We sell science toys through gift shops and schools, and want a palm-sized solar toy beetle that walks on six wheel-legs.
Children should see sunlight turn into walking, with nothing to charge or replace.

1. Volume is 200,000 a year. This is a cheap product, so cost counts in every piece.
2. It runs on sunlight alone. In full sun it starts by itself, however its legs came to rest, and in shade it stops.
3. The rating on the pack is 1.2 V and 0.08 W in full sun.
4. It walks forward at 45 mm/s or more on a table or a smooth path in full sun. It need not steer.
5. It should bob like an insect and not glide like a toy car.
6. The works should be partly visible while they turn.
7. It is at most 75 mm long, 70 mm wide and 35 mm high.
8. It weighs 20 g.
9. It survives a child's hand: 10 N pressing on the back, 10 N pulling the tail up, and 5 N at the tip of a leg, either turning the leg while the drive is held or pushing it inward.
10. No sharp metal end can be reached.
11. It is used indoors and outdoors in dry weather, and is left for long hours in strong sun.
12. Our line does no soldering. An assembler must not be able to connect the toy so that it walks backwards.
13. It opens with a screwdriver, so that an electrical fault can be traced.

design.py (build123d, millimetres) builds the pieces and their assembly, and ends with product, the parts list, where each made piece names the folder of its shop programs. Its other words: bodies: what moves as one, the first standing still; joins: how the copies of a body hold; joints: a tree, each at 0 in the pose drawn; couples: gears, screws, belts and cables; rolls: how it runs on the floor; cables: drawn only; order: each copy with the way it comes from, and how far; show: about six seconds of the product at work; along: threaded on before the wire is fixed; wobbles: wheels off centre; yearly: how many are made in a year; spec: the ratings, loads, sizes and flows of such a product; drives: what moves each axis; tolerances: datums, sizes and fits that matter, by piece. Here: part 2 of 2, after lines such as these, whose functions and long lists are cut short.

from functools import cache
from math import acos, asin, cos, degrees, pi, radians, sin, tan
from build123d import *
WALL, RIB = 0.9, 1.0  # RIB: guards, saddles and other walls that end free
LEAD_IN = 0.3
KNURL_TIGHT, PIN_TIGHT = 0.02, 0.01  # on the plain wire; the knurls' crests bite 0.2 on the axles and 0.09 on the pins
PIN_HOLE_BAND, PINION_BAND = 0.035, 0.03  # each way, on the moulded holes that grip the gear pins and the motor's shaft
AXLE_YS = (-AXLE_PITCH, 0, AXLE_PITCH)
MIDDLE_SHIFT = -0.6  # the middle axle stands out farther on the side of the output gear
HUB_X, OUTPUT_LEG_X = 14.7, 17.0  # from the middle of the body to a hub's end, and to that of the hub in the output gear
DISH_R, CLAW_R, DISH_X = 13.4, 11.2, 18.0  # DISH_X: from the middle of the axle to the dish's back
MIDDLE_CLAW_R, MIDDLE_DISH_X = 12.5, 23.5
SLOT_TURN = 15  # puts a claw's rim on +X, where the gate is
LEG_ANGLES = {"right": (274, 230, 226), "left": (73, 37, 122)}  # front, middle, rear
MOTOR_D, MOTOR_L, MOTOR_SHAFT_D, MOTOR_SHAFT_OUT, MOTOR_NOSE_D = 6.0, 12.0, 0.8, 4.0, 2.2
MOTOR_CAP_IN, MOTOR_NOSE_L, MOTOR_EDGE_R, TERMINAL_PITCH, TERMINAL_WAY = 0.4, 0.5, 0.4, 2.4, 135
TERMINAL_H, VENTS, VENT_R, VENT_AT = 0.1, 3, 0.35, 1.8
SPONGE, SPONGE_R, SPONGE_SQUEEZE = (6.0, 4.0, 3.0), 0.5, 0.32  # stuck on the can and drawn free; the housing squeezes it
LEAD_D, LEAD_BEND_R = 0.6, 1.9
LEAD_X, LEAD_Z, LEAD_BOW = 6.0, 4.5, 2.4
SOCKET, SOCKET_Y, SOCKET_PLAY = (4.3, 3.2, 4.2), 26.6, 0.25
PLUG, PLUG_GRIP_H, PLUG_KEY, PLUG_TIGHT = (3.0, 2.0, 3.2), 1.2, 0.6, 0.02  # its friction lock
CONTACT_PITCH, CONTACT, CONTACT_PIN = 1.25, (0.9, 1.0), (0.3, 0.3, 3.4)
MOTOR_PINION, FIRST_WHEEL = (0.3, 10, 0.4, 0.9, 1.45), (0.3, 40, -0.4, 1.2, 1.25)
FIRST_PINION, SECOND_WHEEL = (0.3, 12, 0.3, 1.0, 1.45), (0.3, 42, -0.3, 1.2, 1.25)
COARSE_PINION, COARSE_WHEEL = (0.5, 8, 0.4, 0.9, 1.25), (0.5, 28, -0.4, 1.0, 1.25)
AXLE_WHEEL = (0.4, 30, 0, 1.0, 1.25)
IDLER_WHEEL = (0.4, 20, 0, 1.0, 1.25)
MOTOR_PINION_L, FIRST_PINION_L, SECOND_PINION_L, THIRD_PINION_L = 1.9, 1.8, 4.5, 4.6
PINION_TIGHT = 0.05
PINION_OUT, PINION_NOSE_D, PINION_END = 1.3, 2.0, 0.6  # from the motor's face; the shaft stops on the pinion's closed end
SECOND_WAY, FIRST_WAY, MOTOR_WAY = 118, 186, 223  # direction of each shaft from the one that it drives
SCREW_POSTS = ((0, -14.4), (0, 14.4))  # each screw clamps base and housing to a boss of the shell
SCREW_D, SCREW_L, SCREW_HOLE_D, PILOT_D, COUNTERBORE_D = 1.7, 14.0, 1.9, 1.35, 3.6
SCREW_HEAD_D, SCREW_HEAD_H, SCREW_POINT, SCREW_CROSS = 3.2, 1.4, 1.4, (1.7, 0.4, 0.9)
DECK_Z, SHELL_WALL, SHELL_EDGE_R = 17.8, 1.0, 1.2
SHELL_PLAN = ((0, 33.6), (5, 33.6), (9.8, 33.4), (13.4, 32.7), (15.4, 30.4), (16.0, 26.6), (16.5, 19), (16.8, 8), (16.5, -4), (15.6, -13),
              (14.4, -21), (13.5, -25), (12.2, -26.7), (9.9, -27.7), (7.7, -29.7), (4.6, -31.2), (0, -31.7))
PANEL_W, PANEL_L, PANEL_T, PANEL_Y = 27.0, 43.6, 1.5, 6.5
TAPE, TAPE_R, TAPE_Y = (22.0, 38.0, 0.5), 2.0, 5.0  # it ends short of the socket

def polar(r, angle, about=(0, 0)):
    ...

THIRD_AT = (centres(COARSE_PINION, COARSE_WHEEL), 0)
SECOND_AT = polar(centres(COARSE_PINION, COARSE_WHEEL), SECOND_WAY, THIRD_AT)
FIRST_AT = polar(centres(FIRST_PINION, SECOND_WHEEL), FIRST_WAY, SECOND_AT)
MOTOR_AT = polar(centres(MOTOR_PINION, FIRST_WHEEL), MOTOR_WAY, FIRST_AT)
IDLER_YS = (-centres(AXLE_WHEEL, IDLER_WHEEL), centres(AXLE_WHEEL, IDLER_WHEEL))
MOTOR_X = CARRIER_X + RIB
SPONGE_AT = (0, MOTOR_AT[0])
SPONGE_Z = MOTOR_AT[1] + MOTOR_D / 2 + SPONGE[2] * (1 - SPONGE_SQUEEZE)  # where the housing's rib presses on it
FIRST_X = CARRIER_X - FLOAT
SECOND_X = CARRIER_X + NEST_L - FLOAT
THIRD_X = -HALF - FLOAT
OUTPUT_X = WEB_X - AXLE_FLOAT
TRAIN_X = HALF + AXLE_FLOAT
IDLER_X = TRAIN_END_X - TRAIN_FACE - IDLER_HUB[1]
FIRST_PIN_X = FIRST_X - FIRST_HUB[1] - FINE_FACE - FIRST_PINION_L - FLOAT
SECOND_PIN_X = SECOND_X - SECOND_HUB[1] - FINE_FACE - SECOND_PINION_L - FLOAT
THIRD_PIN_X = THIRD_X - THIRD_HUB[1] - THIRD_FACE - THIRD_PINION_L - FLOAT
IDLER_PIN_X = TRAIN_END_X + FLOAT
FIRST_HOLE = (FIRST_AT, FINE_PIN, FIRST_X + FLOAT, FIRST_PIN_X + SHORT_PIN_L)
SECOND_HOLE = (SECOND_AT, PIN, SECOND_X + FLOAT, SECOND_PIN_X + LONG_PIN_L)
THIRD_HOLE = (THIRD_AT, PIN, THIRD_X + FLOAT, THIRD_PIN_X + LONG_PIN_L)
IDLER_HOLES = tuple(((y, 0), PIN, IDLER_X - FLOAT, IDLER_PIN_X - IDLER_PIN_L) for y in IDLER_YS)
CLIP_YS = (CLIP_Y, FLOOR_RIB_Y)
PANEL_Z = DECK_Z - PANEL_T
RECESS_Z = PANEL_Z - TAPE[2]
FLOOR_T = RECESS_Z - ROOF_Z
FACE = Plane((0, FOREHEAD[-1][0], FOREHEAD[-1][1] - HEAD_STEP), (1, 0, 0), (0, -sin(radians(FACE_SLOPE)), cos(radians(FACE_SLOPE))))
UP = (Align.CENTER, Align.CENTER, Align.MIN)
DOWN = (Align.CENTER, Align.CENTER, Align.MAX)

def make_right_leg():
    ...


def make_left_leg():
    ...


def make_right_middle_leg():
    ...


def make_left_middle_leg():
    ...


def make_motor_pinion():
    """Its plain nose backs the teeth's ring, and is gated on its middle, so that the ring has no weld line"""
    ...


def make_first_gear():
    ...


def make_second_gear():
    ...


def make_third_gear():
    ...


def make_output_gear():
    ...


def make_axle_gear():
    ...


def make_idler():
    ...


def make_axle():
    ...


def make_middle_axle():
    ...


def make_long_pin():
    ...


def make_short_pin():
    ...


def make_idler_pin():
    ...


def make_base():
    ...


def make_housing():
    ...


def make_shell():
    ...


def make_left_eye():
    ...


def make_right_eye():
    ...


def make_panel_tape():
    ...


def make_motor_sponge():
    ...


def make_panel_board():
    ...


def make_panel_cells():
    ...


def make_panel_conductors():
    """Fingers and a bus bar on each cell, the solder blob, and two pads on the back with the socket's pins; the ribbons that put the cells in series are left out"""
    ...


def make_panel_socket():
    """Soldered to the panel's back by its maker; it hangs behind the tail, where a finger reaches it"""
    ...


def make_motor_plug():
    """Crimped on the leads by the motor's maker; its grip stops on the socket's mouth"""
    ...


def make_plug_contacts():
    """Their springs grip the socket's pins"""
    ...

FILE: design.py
def make_motor_can():
    with BuildPart() as can:
        Cylinder(MOTOR_D / 2, MOTOR_L, align=DOWN)
        fillet(can.edges().group_by(Axis.Z)[-1], MOTOR_EDGE_R)
        Cylinder(MOTOR_NOSE_D / 2, MOTOR_NOSE_L, align=UP)
        with Locations((0, 0, -MOTOR_L)):
            Cylinder(MOTOR_D / 2 - 0.5, MOTOR_CAP_IN, align=UP, mode=Mode.SUBTRACT)
        with PolarLocations(VENT_AT, VENTS, 90):
            Hole(VENT_R, MOTOR_NOSE_L)
        with Locations((0, 0, MOTOR_NOSE_L)):
            Hole(MOTOR_SHAFT_D / 2 + 0.03, MOTOR_L - 1.5)
    return can.part


def make_motor_shaft():
    with BuildPart() as shaft:
        with Locations((0, 0, MOTOR_SHAFT_OUT)):
            Cylinder(MOTOR_SHAFT_D / 2, MOTOR_SHAFT_OUT + MOTOR_L - 3, align=DOWN)
        chamfer(shaft.edges().group_by(Axis.Z)[-1], 0.1)
    return shaft.part


def make_motor_terminals():
    """Where the two flying leads leave the rear cap"""
    with BuildPart() as terminals:
        with Locations((0, 0, MOTOR_CAP_IN - MOTOR_L)):
            with GridLocations(TERMINAL_PITCH, 0, 2, 1):
                Cylinder(LEAD_D / 2, TERMINAL_H, align=DOWN)
    return terminals.part


def make_screw():
    with BuildPart() as screw:
        with BuildSketch(Plane.XZ) as half:
            crown = (SCREW_HEAD_D / 2, SCREW_HEAD_H)
            Polygon((0, -SCREW_L), (SCREW_D / 10, -SCREW_L), (SCREW_D / 2, SCREW_POINT - SCREW_L), (SCREW_D / 2, 0), (crown[0], 0), crown, (0, crown[1]), align=None)
            fillet(half.vertices().sort_by_distance(crown)[0], SCREW_HEAD_H / 2)
        revolve()
        with Locations((0, 0, SCREW_HEAD_H)):
            with PolarLocations(0, 2, angular_range=180):
                Box(*SCREW_CROSS, align=DOWN, mode=Mode.SUBTRACT)
    return screw.part


# ---------------------------------------------------------------- assembly

STAND = Pos(Z=MIDDLE_CLAW_R)


def on_shaft(x, at, way, angle=0):
    """A piece whose Z lies along the shaft at (y, z), to the left (way 1) or right (-1), turned by angle about +X."""
    return STAND * Location(Plane((x, *at), (0, 1, 0), (way, 0, 0))) * Rot(Z=way * angle)


def leg_at(x, side, k):
    return on_shaft(x, (AXLE_YS[k], 0), 1 if side == "left" else -1, 180 + SLOT_TURN - LEG_ANGLES[side][k])


def meshed(gear, angle, mate, way):
    """The angle of a mate whose shaft lies in the direction way from this gear's."""
    return way + 180 - (180 - gear[1] * (way - angle)) / mate[1]


THIRD_ANGLE = meshed(COARSE_WHEEL, 0, COARSE_PINION, 0)
SECOND_ANGLE = meshed(COARSE_WHEEL, THIRD_ANGLE, COARSE_PINION, SECOND_WAY)
FIRST_ANGLE = meshed(SECOND_WHEEL, SECOND_ANGLE, FIRST_PINION, FIRST_WAY)
MOTOR_ANGLE = meshed(FIRST_WHEEL, FIRST_ANGLE, MOTOR_PINION, MOTOR_WAY)
IDLER_ANGLE = meshed(AXLE_WHEEL, 0, IDLER_WHEEL, 0)

if __name__ == "__main__":
    right_leg, left_leg, plain_axle, axle_gear, idler = make_right_leg(), make_left_leg(), make_axle(), make_axle_gear(), make_idler()
    long_pin, idler_pin, screw = make_long_pin(), make_idler_pin(), make_screw()
    panel_at, socket_at = STAND * Pos(0, PANEL_Y, PANEL_Z), STAND * Pos(LEAD_X, SOCKET_Y, PANEL_Z)
    motor_at = on_shaft(MOTOR_X, MOTOR_AT, -1, TERMINAL_WAY)
    assembly = Compound(children=[
        STAND * make_base(),  # Base-1
        STAND * make_housing(),  # Housing-1
        STAND * make_shell(),  # Shell-1
        STAND * Location(FACE) * make_left_eye(),  # Left eye-1
        STAND * Location(FACE) * make_right_eye(),  # Right eye-1
        STAND * Pos(0, TAPE_Y, RECESS_Z) * make_panel_tape(),  # Panel tape-1
        panel_at * make_panel_board(),  # Panel board-1
        panel_at * make_panel_cells(),  # Panel cells-1
        panel_at * make_panel_conductors(),  # Panel conductors-1
        socket_at * make_panel_socket(),  # Panel socket-1
        socket_at * make_motor_plug(),  # Motor plug-1
        socket_at * make_plug_contacts(),  # Plug contacts-1
        motor_at * make_motor_can(),  # Motor can-1
        motor_at * make_motor_shaft(),  # Motor shaft-1
        motor_at * make_motor_terminals(),  # Motor terminals-1
        STAND * Pos(*SPONGE_AT, SPONGE_Z - SPONGE[2]) * make_motor_sponge(),  # Motor sponge-1
        on_shaft(MOTOR_X - PINION_OUT, MOTOR_AT, -1, MOTOR_ANGLE) * make_motor_pinion(),  # Motor pinion-1
        on_shaft(FIRST_X, FIRST_AT, -1, FIRST_ANGLE) * make_first_gear(),  # First gear-1
        on_shaft(SECOND_X, SECOND_AT, -1, SECOND_ANGLE) * make_second_gear(),  # Second gear-1
        on_shaft(THIRD_X, THIRD_AT, -1, THIRD_ANGLE) * make_third_gear(),  # Third gear-1
        on_shaft(OUTPUT_X, (0, 0), -1) * make_output_gear(),  # Output gear-1
        *[on_shaft(TRAIN_X, (y, 0), 1) * axle_gear for y in AXLE_YS],  # Axle gear
        *[on_shaft(IDLER_X, (y, 0), 1, IDLER_ANGLE) * idler for y in IDLER_YS],  # Idler
        on_shaft(SECOND_PIN_X, SECOND_AT, -1) * long_pin,  # Long pin-1
        on_shaft(THIRD_PIN_X, THIRD_AT, -1) * long_pin,  # Long pin-2
        on_shaft(FIRST_PIN_X, FIRST_AT, -1) * make_short_pin(),  # Short pin-1
        *[on_shaft(IDLER_PIN_X, (y, 0), 1) * idler_pin for y in IDLER_YS],  # Idler pin
        *[on_shaft(0, (AXLE_YS[k], 0), 1) * plain_axle for k in (0, 2)],  # Axle
        on_shaft(MIDDLE_SHIFT, (0, 0), 1) * make_middle_axle(),  # Middle axle-1
        *[leg_at(-HUB_X, "right", k) * right_leg for k in (0, 2)],  # Right leg
        *[leg_at(HUB_X, "left", k) * left_leg for k in (0, 2)],  # Left leg
        leg_at(-OUTPUT_LEG_X, "right", 1) * make_right_middle_leg(),  # Right middle leg-1
        leg_at(HUB_X, "left", 1) * make_left_middle_leg(),  # Left middle leg-1
        *[STAND * Pos(x, y, -WALL) * Rot(X=180) * screw for x, y in SCREW_POSTS],  # Screw
    ])


def point(x, y, z):
    return list((STAND * Pos(x, y, z)).position)


def way(x, y, z):
    return list((STAND * Pos(x, y, z)).position - STAND.position)


def made(folder, material, finish):
    return {"folder": folder, "material": material, "finish": finish}


def hinge(name, at):
    return {"name": name, "type": "hinge", "on": "frame", "moves": name, "at": point(0, *at), "axis": way(1, 0, 0)}


def mesh(follower, follower_copy, follower_teeth, driver, driver_copy, driver_teeth):
    return {"follows": follower, "drive": driver, "ratio": -driver_teeth[1] / follower_teeth[1], "between": [follower_copy, driver_copy]}


def press_hole(at, d, band):
    return {"at": [round(v, 2) for v in at], "d": round(d, 2), "size": [-band, band]}


def pin_grips(at, pin, mouth_x, floor_x):
    """The two steps of a pin's hole."""
    inward = 2 * LEAD_IN if floor_x > mouth_x else -2 * LEAD_IN
    return [press_hole((x, *at), d - PIN_TIGHT, PIN_HOLE_BAND) for x, d in zip((mouth_x + inward, floor_x - inward), pin)]


def put(copies, direction, travel):
    return {"put": copies, "from": way(*direction), "travel": travel}


def aside(name, first, *others):
    """A group: its first copy lies in a nest, and the others come on along the shaft, each from the side given."""
    return {"group": name, "steps": [{"put": [first]}, *[put([copy], direction, 15) for copy, direction in others]]}


def lead(side, climb, finish):
    """From the motor's cap up and back through the three clips, out at the tail, and in a bow up to the plug"""
    x, at = MOTOR_X + MOTOR_L - MOTOR_CAP_IN + TERMINAL_H, polar(side * TERMINAL_PITCH / 2, TERMINAL_WAY, MOTOR_AT)
    clip_x, bow_y = LEAD_X - side * LEAD_D / 2, SOCKET_Y + LEAD_BOW
    route = [((x, *at), TO_LEFT), ((x + LEAD_BEND_R, *polar(LEAD_BEND_R, climb, at)), (0, *polar(1, climb))),
             *[((clip_x, y, LEAD_Z), BEHIND) for y in (CLIP_YS[0] - WALL, CLIP_YS[1], bow_y - LEAD_BEND_R)], ((clip_x, bow_y, LEAD_Z + LEAD_BEND_R), ABOVE),
             ((LEAD_X - side * CONTACT_PITCH / 2, SOCKET_Y, PANEL_Z - SOCKET[2] - PLUG_GRIP_H), ABOVE)]
    return {"d": LEAD_D, "finish": finish, "through": [["frame", point(*p), way(*d)] for p, d in route]}


# The ABS is a clear, light-stabilised grade (MABS), tinted
BLUE, SMOKE, WHITE = "#2456ec translucent plastic", "#706f6c translucent plastic", "white plastic"
PANEL = "solar panel 1.2 V open, 1.0 V 80 mA 0.08 W, two cells under epoxy, 43.6 x 27 x 1.5, with a 2-pin 1.25 mm socket"
MOTOR = "coreless motor 6 x 12, shaft 0.8, 1.2 V, 12000 rpm, 0.06 W"
CONNECTOR = "crimp plug, 2 pins, 1.25 mm pitch, keyed, 1 A"
RATIO = FIRST_WHEEL[1] / MOTOR_PINION[1] * SECOND_WHEEL[1] / FIRST_PINION[1] * (COARSE_WHEEL[1] / COARSE_PINION[1]) ** 2
MOTOR_RPM, MOTOR_NM, MOTOR_STALL_NM, EFFICIENCY = 7600, 0.04e-3, 0.063e-3, 0.6  # on the panel, in full sun
TO_LEFT, TO_RIGHT, BEHIND, ABOVE, BELOW = (1, 0, 0), (-1, 0, 0), (0, 1, 0), (0, 0, 1), (0, 0, -1)
OUT_OF_MESH = 2.3  # how far along its shaft a gear is laid in, before it slides home

product = {
    "name": "Solar beetle on six wheel-legs",
    "yearly": 200000,
    "pieces": {
        "Base": made("base", "ABS", SMOKE),
        "Housing": made("housing", "ABS", SMOKE),
        "Shell": made("shell", "ABS", BLUE),
        "Right leg": made("right_leg", "ABS", BLUE),
        "Left leg": made("left_leg", "ABS", BLUE),
        "Right middle leg": made("right_middle_leg", "ABS", BLUE),
        "Left middle leg": made("left_middle_leg", "ABS", BLUE),
        "Motor pinion": made("motor_pinion", "acetal (POM)", WHITE),
        "First gear": made("first_gear", "acetal (POM)", WHITE),
        "Second gear": made("second_gear", "acetal (POM)", WHITE),
        "Third gear": made("third_gear", "acetal (POM)", WHITE),
        "Output gear": made("output_gear", "acetal (POM)", WHITE),
        "Axle gear": made("axle_gear", "acetal (POM)", WHITE),
        "Idler": made("idler", "acetal (POM)", WHITE),
        "Axle": made("axle", "cold-heading steel C10C", "brass"),
        "Middle axle": made("middle_axle", "cold-heading steel C10C", "brass"),
        "Long pin": made("long_pin", "cold-heading steel C10C", "nickel"),
        "Short pin": made("short_pin", "cold-heading steel C10C", "nickel"),
        "Idler pin": made("idler_pin", "cold-heading steel C10C", "nickel"),
        "Left eye": made("left_eye", "PVC", "#ecdf55 plastic"),
        "Right eye": made("right_eye", "PVC", "#ecdf55 plastic"),
        "Panel tape": made("panel_tape", "foam", "white foam"),
        "Motor sponge": made("motor_sponge", "foam", "black foam"),
        "Panel board": {"bought": PANEL, "material": "fibreglass and epoxy", "finish": "#aaa69e plastic", "grams": 2.1},
        "Panel cells": {"bought": PANEL, "material": "silicon", "finish": "#46587e plastic", "grams": 0.3},
        "Panel conductors": {"bought": PANEL, "material": "tinned copper", "finish": "tinned", "grams": 0.1},
        "Panel socket": {"bought": PANEL, "material": "PA66", "finish": "white plastic", "grams": 0.04},
        "Motor plug": {"bought": CONNECTOR, "material": "PA66", "finish": "white plastic", "grams": 0.03},
        "Plug contacts": {"bought": CONNECTOR, "material": "phosphor bronze, tinned", "finish": "tinned", "grams": 0.01},
        "Motor can": {"bought": MOTOR, "material": "steel, nickel plated", "finish": "nickel", "grams": 1.33},
        "Motor shaft": {"bought": MOTOR, "material": "stainless steel", "finish": "steel", "grams": 0.07},
        "Motor terminals": {"bought": MOTOR, "material": "tinned copper", "finish": "tinned"},
        "Screw": {"bought": "TAPPING 1.7x14"},
    },
    "bodies": {
        "frame": ["Base-1"],
        "front axle": ["Axle-1", "Axle gear-1", "Right leg-1", "Left leg-1"],
        "middle axle": ["Middle axle-1", "Output gear-1", "Axle gear-2", "Right middle leg-1", "Left middle leg-1"],
        "rear axle": ["Axle-2", "Axle gear-3", "Right leg-2", "Left leg-2"],
        "front idler": ["Idler-1"],
        "rear idler": ["Idler-2"],
        "third gear": ["Third gear-1"],
        "second gear": ["Second gear-1"],
        "first gear": ["First gear-1"],
        "rotor": ["Motor shaft-1", "Motor pinion-1"],
    },
    "joins": [
        *[[copy, "Base-1", "press"] for copy in ("Long pin-1", "Long pin-2", "Short pin-1", "Idler pin-1", "Idler pin-2")],
        *[[copy, "Axle-1", "press"] for copy in ("Axle gear-1", "Right leg-1", "Left leg-1")],
        *[[copy, "Middle axle-1", "press"] for copy in ("Output gear-1", "Axle gear-2", "Right middle leg-1", "Left middle leg-1")],
        *[[copy, "Axle-2", "press"] for copy in ("Axle gear-3", "Right leg-2", "Left leg-2")],
        ["Motor pinion-1", "Motor shaft-1", "press"],
        ["Motor plug-1", "Panel socket-1", "press"],
        ["Panel socket-1", "Panel conductors-1", "press"],  # its two pins are stitched into it, and soldered to the pads
        # Tape, stickers and sponge are self-adhesive. The housing squeezes the sponge, and so holds the motor in its cradle
        ["Motor sponge-1", "Motor can-1", "glue"],
        *[[copy, "Shell-1", "glue"] for copy in ("Panel tape-1", "Left eye-1", "Right eye-1")],
        ["Panel board-1", "Panel tape-1", "glue"],
    ],
    "joints": [
        *[hinge(name, (y, 0)) for name, y in zip(("front axle", "middle axle", "rear axle", "front idler", "rear idler"), AXLE_YS + IDLER_YS)],
        hinge("third gear", THIRD_AT),
        hinge("second gear", SECOND_AT),
        hinge("first gear", FIRST_AT),
        hinge("rotor", MOTOR_AT),
    ],
    "couples": [
        mesh("third gear", "Third gear-1", COARSE_PINION, "middle axle", "Output gear-1", COARSE_WHEEL),
        mesh("second gear", "Second gear-1", COARSE_PINION, "third gear", "Third gear-1", COARSE_WHEEL),
        mesh("first gear", "First gear-1", FIRST_PINION, "second gear", "Second gear-1", SECOND_WHEEL),
        mesh("rotor", "Motor pinion-1", MOTOR_PINION, "first gear", "First gear-1", FIRST_WHEEL),
        mesh("front idler", "Idler-1", IDLER_WHEEL, "middle axle", "Axle gear-2", AXLE_WHEEL),
        mesh("front axle", "Axle gear-1", AXLE_WHEEL, "front idler", "Idler-1", IDLER_WHEEL),
        mesh("rear idler", "Idler-2", IDLER_WHEEL, "middle axle", "Axle gear-2", AXLE_WHEEL),
        mesh("rear axle", "Axle gear-3", AXLE_WHEEL, "rear idler", "Idler-2", IDLER_WHEEL),
    ],
    "drives": [{"joint": "middle axle", "by": ["Motor can-1", "Motor shaft-1"], "rated": round(MOTOR_NM * RATIO * EFFICIENCY, 4),
                "peak": round(MOTOR_STALL_NM * RATIO * EFFICIENCY, 4), "speed": round(6 * MOTOR_RPM / RATIO)}],
    "rolls": {"along": [0, -1, 0], "driven_by": "middle axle", "wobbles": True,
              "wheels": [["middle axle", "Right middle leg-1"], ["middle axle", "Left middle leg-1"]]},
    # One rail: the panel gives 1.0 V and up to 80 mA. The motor's red and black leads (0.5 A) end in a keyed plug (1 A) in the panel's socket;
    # the motor takes 55 mA, and stalled all 80. There is no driver, switch, brake or sensor: shade stops it.
    "cables": [lead(1, 15, "red plastic"), lead(-1, 35, "black plastic")],
    "order": [
        {"put": ["Base-1"]},
        # The idlers and the first gear ride in on their pins. Every pin stops on the floor of its hole, which sets its gear's end float.
        *[step for k in (1, 2) for step in (aside(f"idler {k}", f"Idler pin-{k}", (f"Idler-{k}", TO_RIGHT)), put([f"@idler {k}"], TO_LEFT, 15))],
        # Each left leg takes its gear on its hub, and the axle is pressed through both to the floor of the leg's bore.
        aside("front axle", "Left leg-1", ("Axle gear-1", TO_RIGHT), ("Axle-1", TO_RIGHT)),
        aside("rear axle", "Left leg-2", ("Axle gear-3", TO_RIGHT), ("Axle-2", TO_RIGHT)),
        aside("middle axle", "Left middle leg-1", ("Axle gear-2", TO_RIGHT), ("Middle axle-1", TO_RIGHT)),
        *[{"put": [f"@{name} axle"], "path": [way(OUT_OF_MESH, 0, 0), way(0, 0, 30)]} for name in ("front", "rear", "middle")],
        {"group": "motor", "steps": [{"put": ["Motor can-1", "Motor shaft-1", "Motor terminals-1"]}, put(["Motor pinion-1"], TO_RIGHT, 8)]},
        # Its leads are pressed into the three clips from above, and the plug is left lying behind the tail.
        put(["@motor"], ABOVE, 20),
        put(["Motor sponge-1"], ABOVE, 10),
        aside("first gear", "Short pin-1", ("First gear-1", TO_LEFT)),
        {"put": ["@first gear"], "path": [way(-5, 0, 0), way(0, 0, 20)]},
        # The third gear lies in the guard's notch, and the second in its nest, while their pins go in.
        put(["Third gear-1"], ABOVE, 25),
        put(["Long pin-2"], TO_RIGHT, 15),
        {"put": ["Second gear-1"], "path": [way(-OUT_OF_MESH, 0, 0), way(0, *polar(20, SECOND_WAY))]},
        put(["Long pin-1"], TO_RIGHT, 15),
        put(["Housing-1"], ABOVE, 25),
        {"group": "back", "steps": [
            {"put": ["Shell-1"]},
            put(["Panel tape-1"], ABOVE, 10),
            put(["Panel board-1", "Panel cells-1", "Panel conductors-1", "Panel socket-1"], ABOVE, 10),
            put(["Left eye-1", "Right eye-1"], FACE.z_dir, 10)]},
        put(["@back"], ABOVE, 20),
        put(["Screw-1", "Screw-2"], BELOW, 25),
        {"put": ["Motor plug-1", "Plug contacts-1"], "path": [way(0, 0, -PLUG[2] - LEAD_IN), way(0, 10, 0)]},
        # With the left leg's cap on an anvil, each right leg is pressed on to the floor of its bore, which sets the axle's end float.
        put(["Right leg-1", "Right leg-2"], TO_RIGHT, 15),
        aside("output", "Right middle leg-1", ("Output gear-1", TO_LEFT)),
        put(["@output"], TO_RIGHT, 20),
    ],
    "show": [{"move": {"middle axle": 1440}, "seconds": 1440 * RATIO / (6 * MOTOR_RPM), "steady": True}],
    "tolerances": {
        "Motor pinion": {"features": [press_hole((0, 0, MOTOR_PINION_L / 2), MOTOR_SHAFT_D - PINION_TIGHT, PINION_BAND)]},
        "Base": {"features": [grip for hole in (FIRST_HOLE, SECOND_HOLE, THIRD_HOLE, *IDLER_HOLES) for grip in pin_grips(*hole)]},
    },
    "spec": {
        "grams": 20,
        "volts": 1.2, "watts": 0.08,
        # A child's hand: it presses on the back, pulls the tail up, and pushes a claw round or inward.
        "loads": [{"on": "Shell-1", "newtons": 10, "way": way(*BELOW)},
                  {"on": "Shell-1", "newtons": 10, "way": way(*ABOVE), "at": point(0, SHELL_PLAN[0][1] - FLOOR_T, DECK_Z - FLOOR_T)},
                  {"joint": "front axle", "newton_metres": 5 * CLAW_R / 1000},
                  {"on": "Right middle leg-1", "newtons": 5, "way": way(*TO_LEFT)}],
    },
}
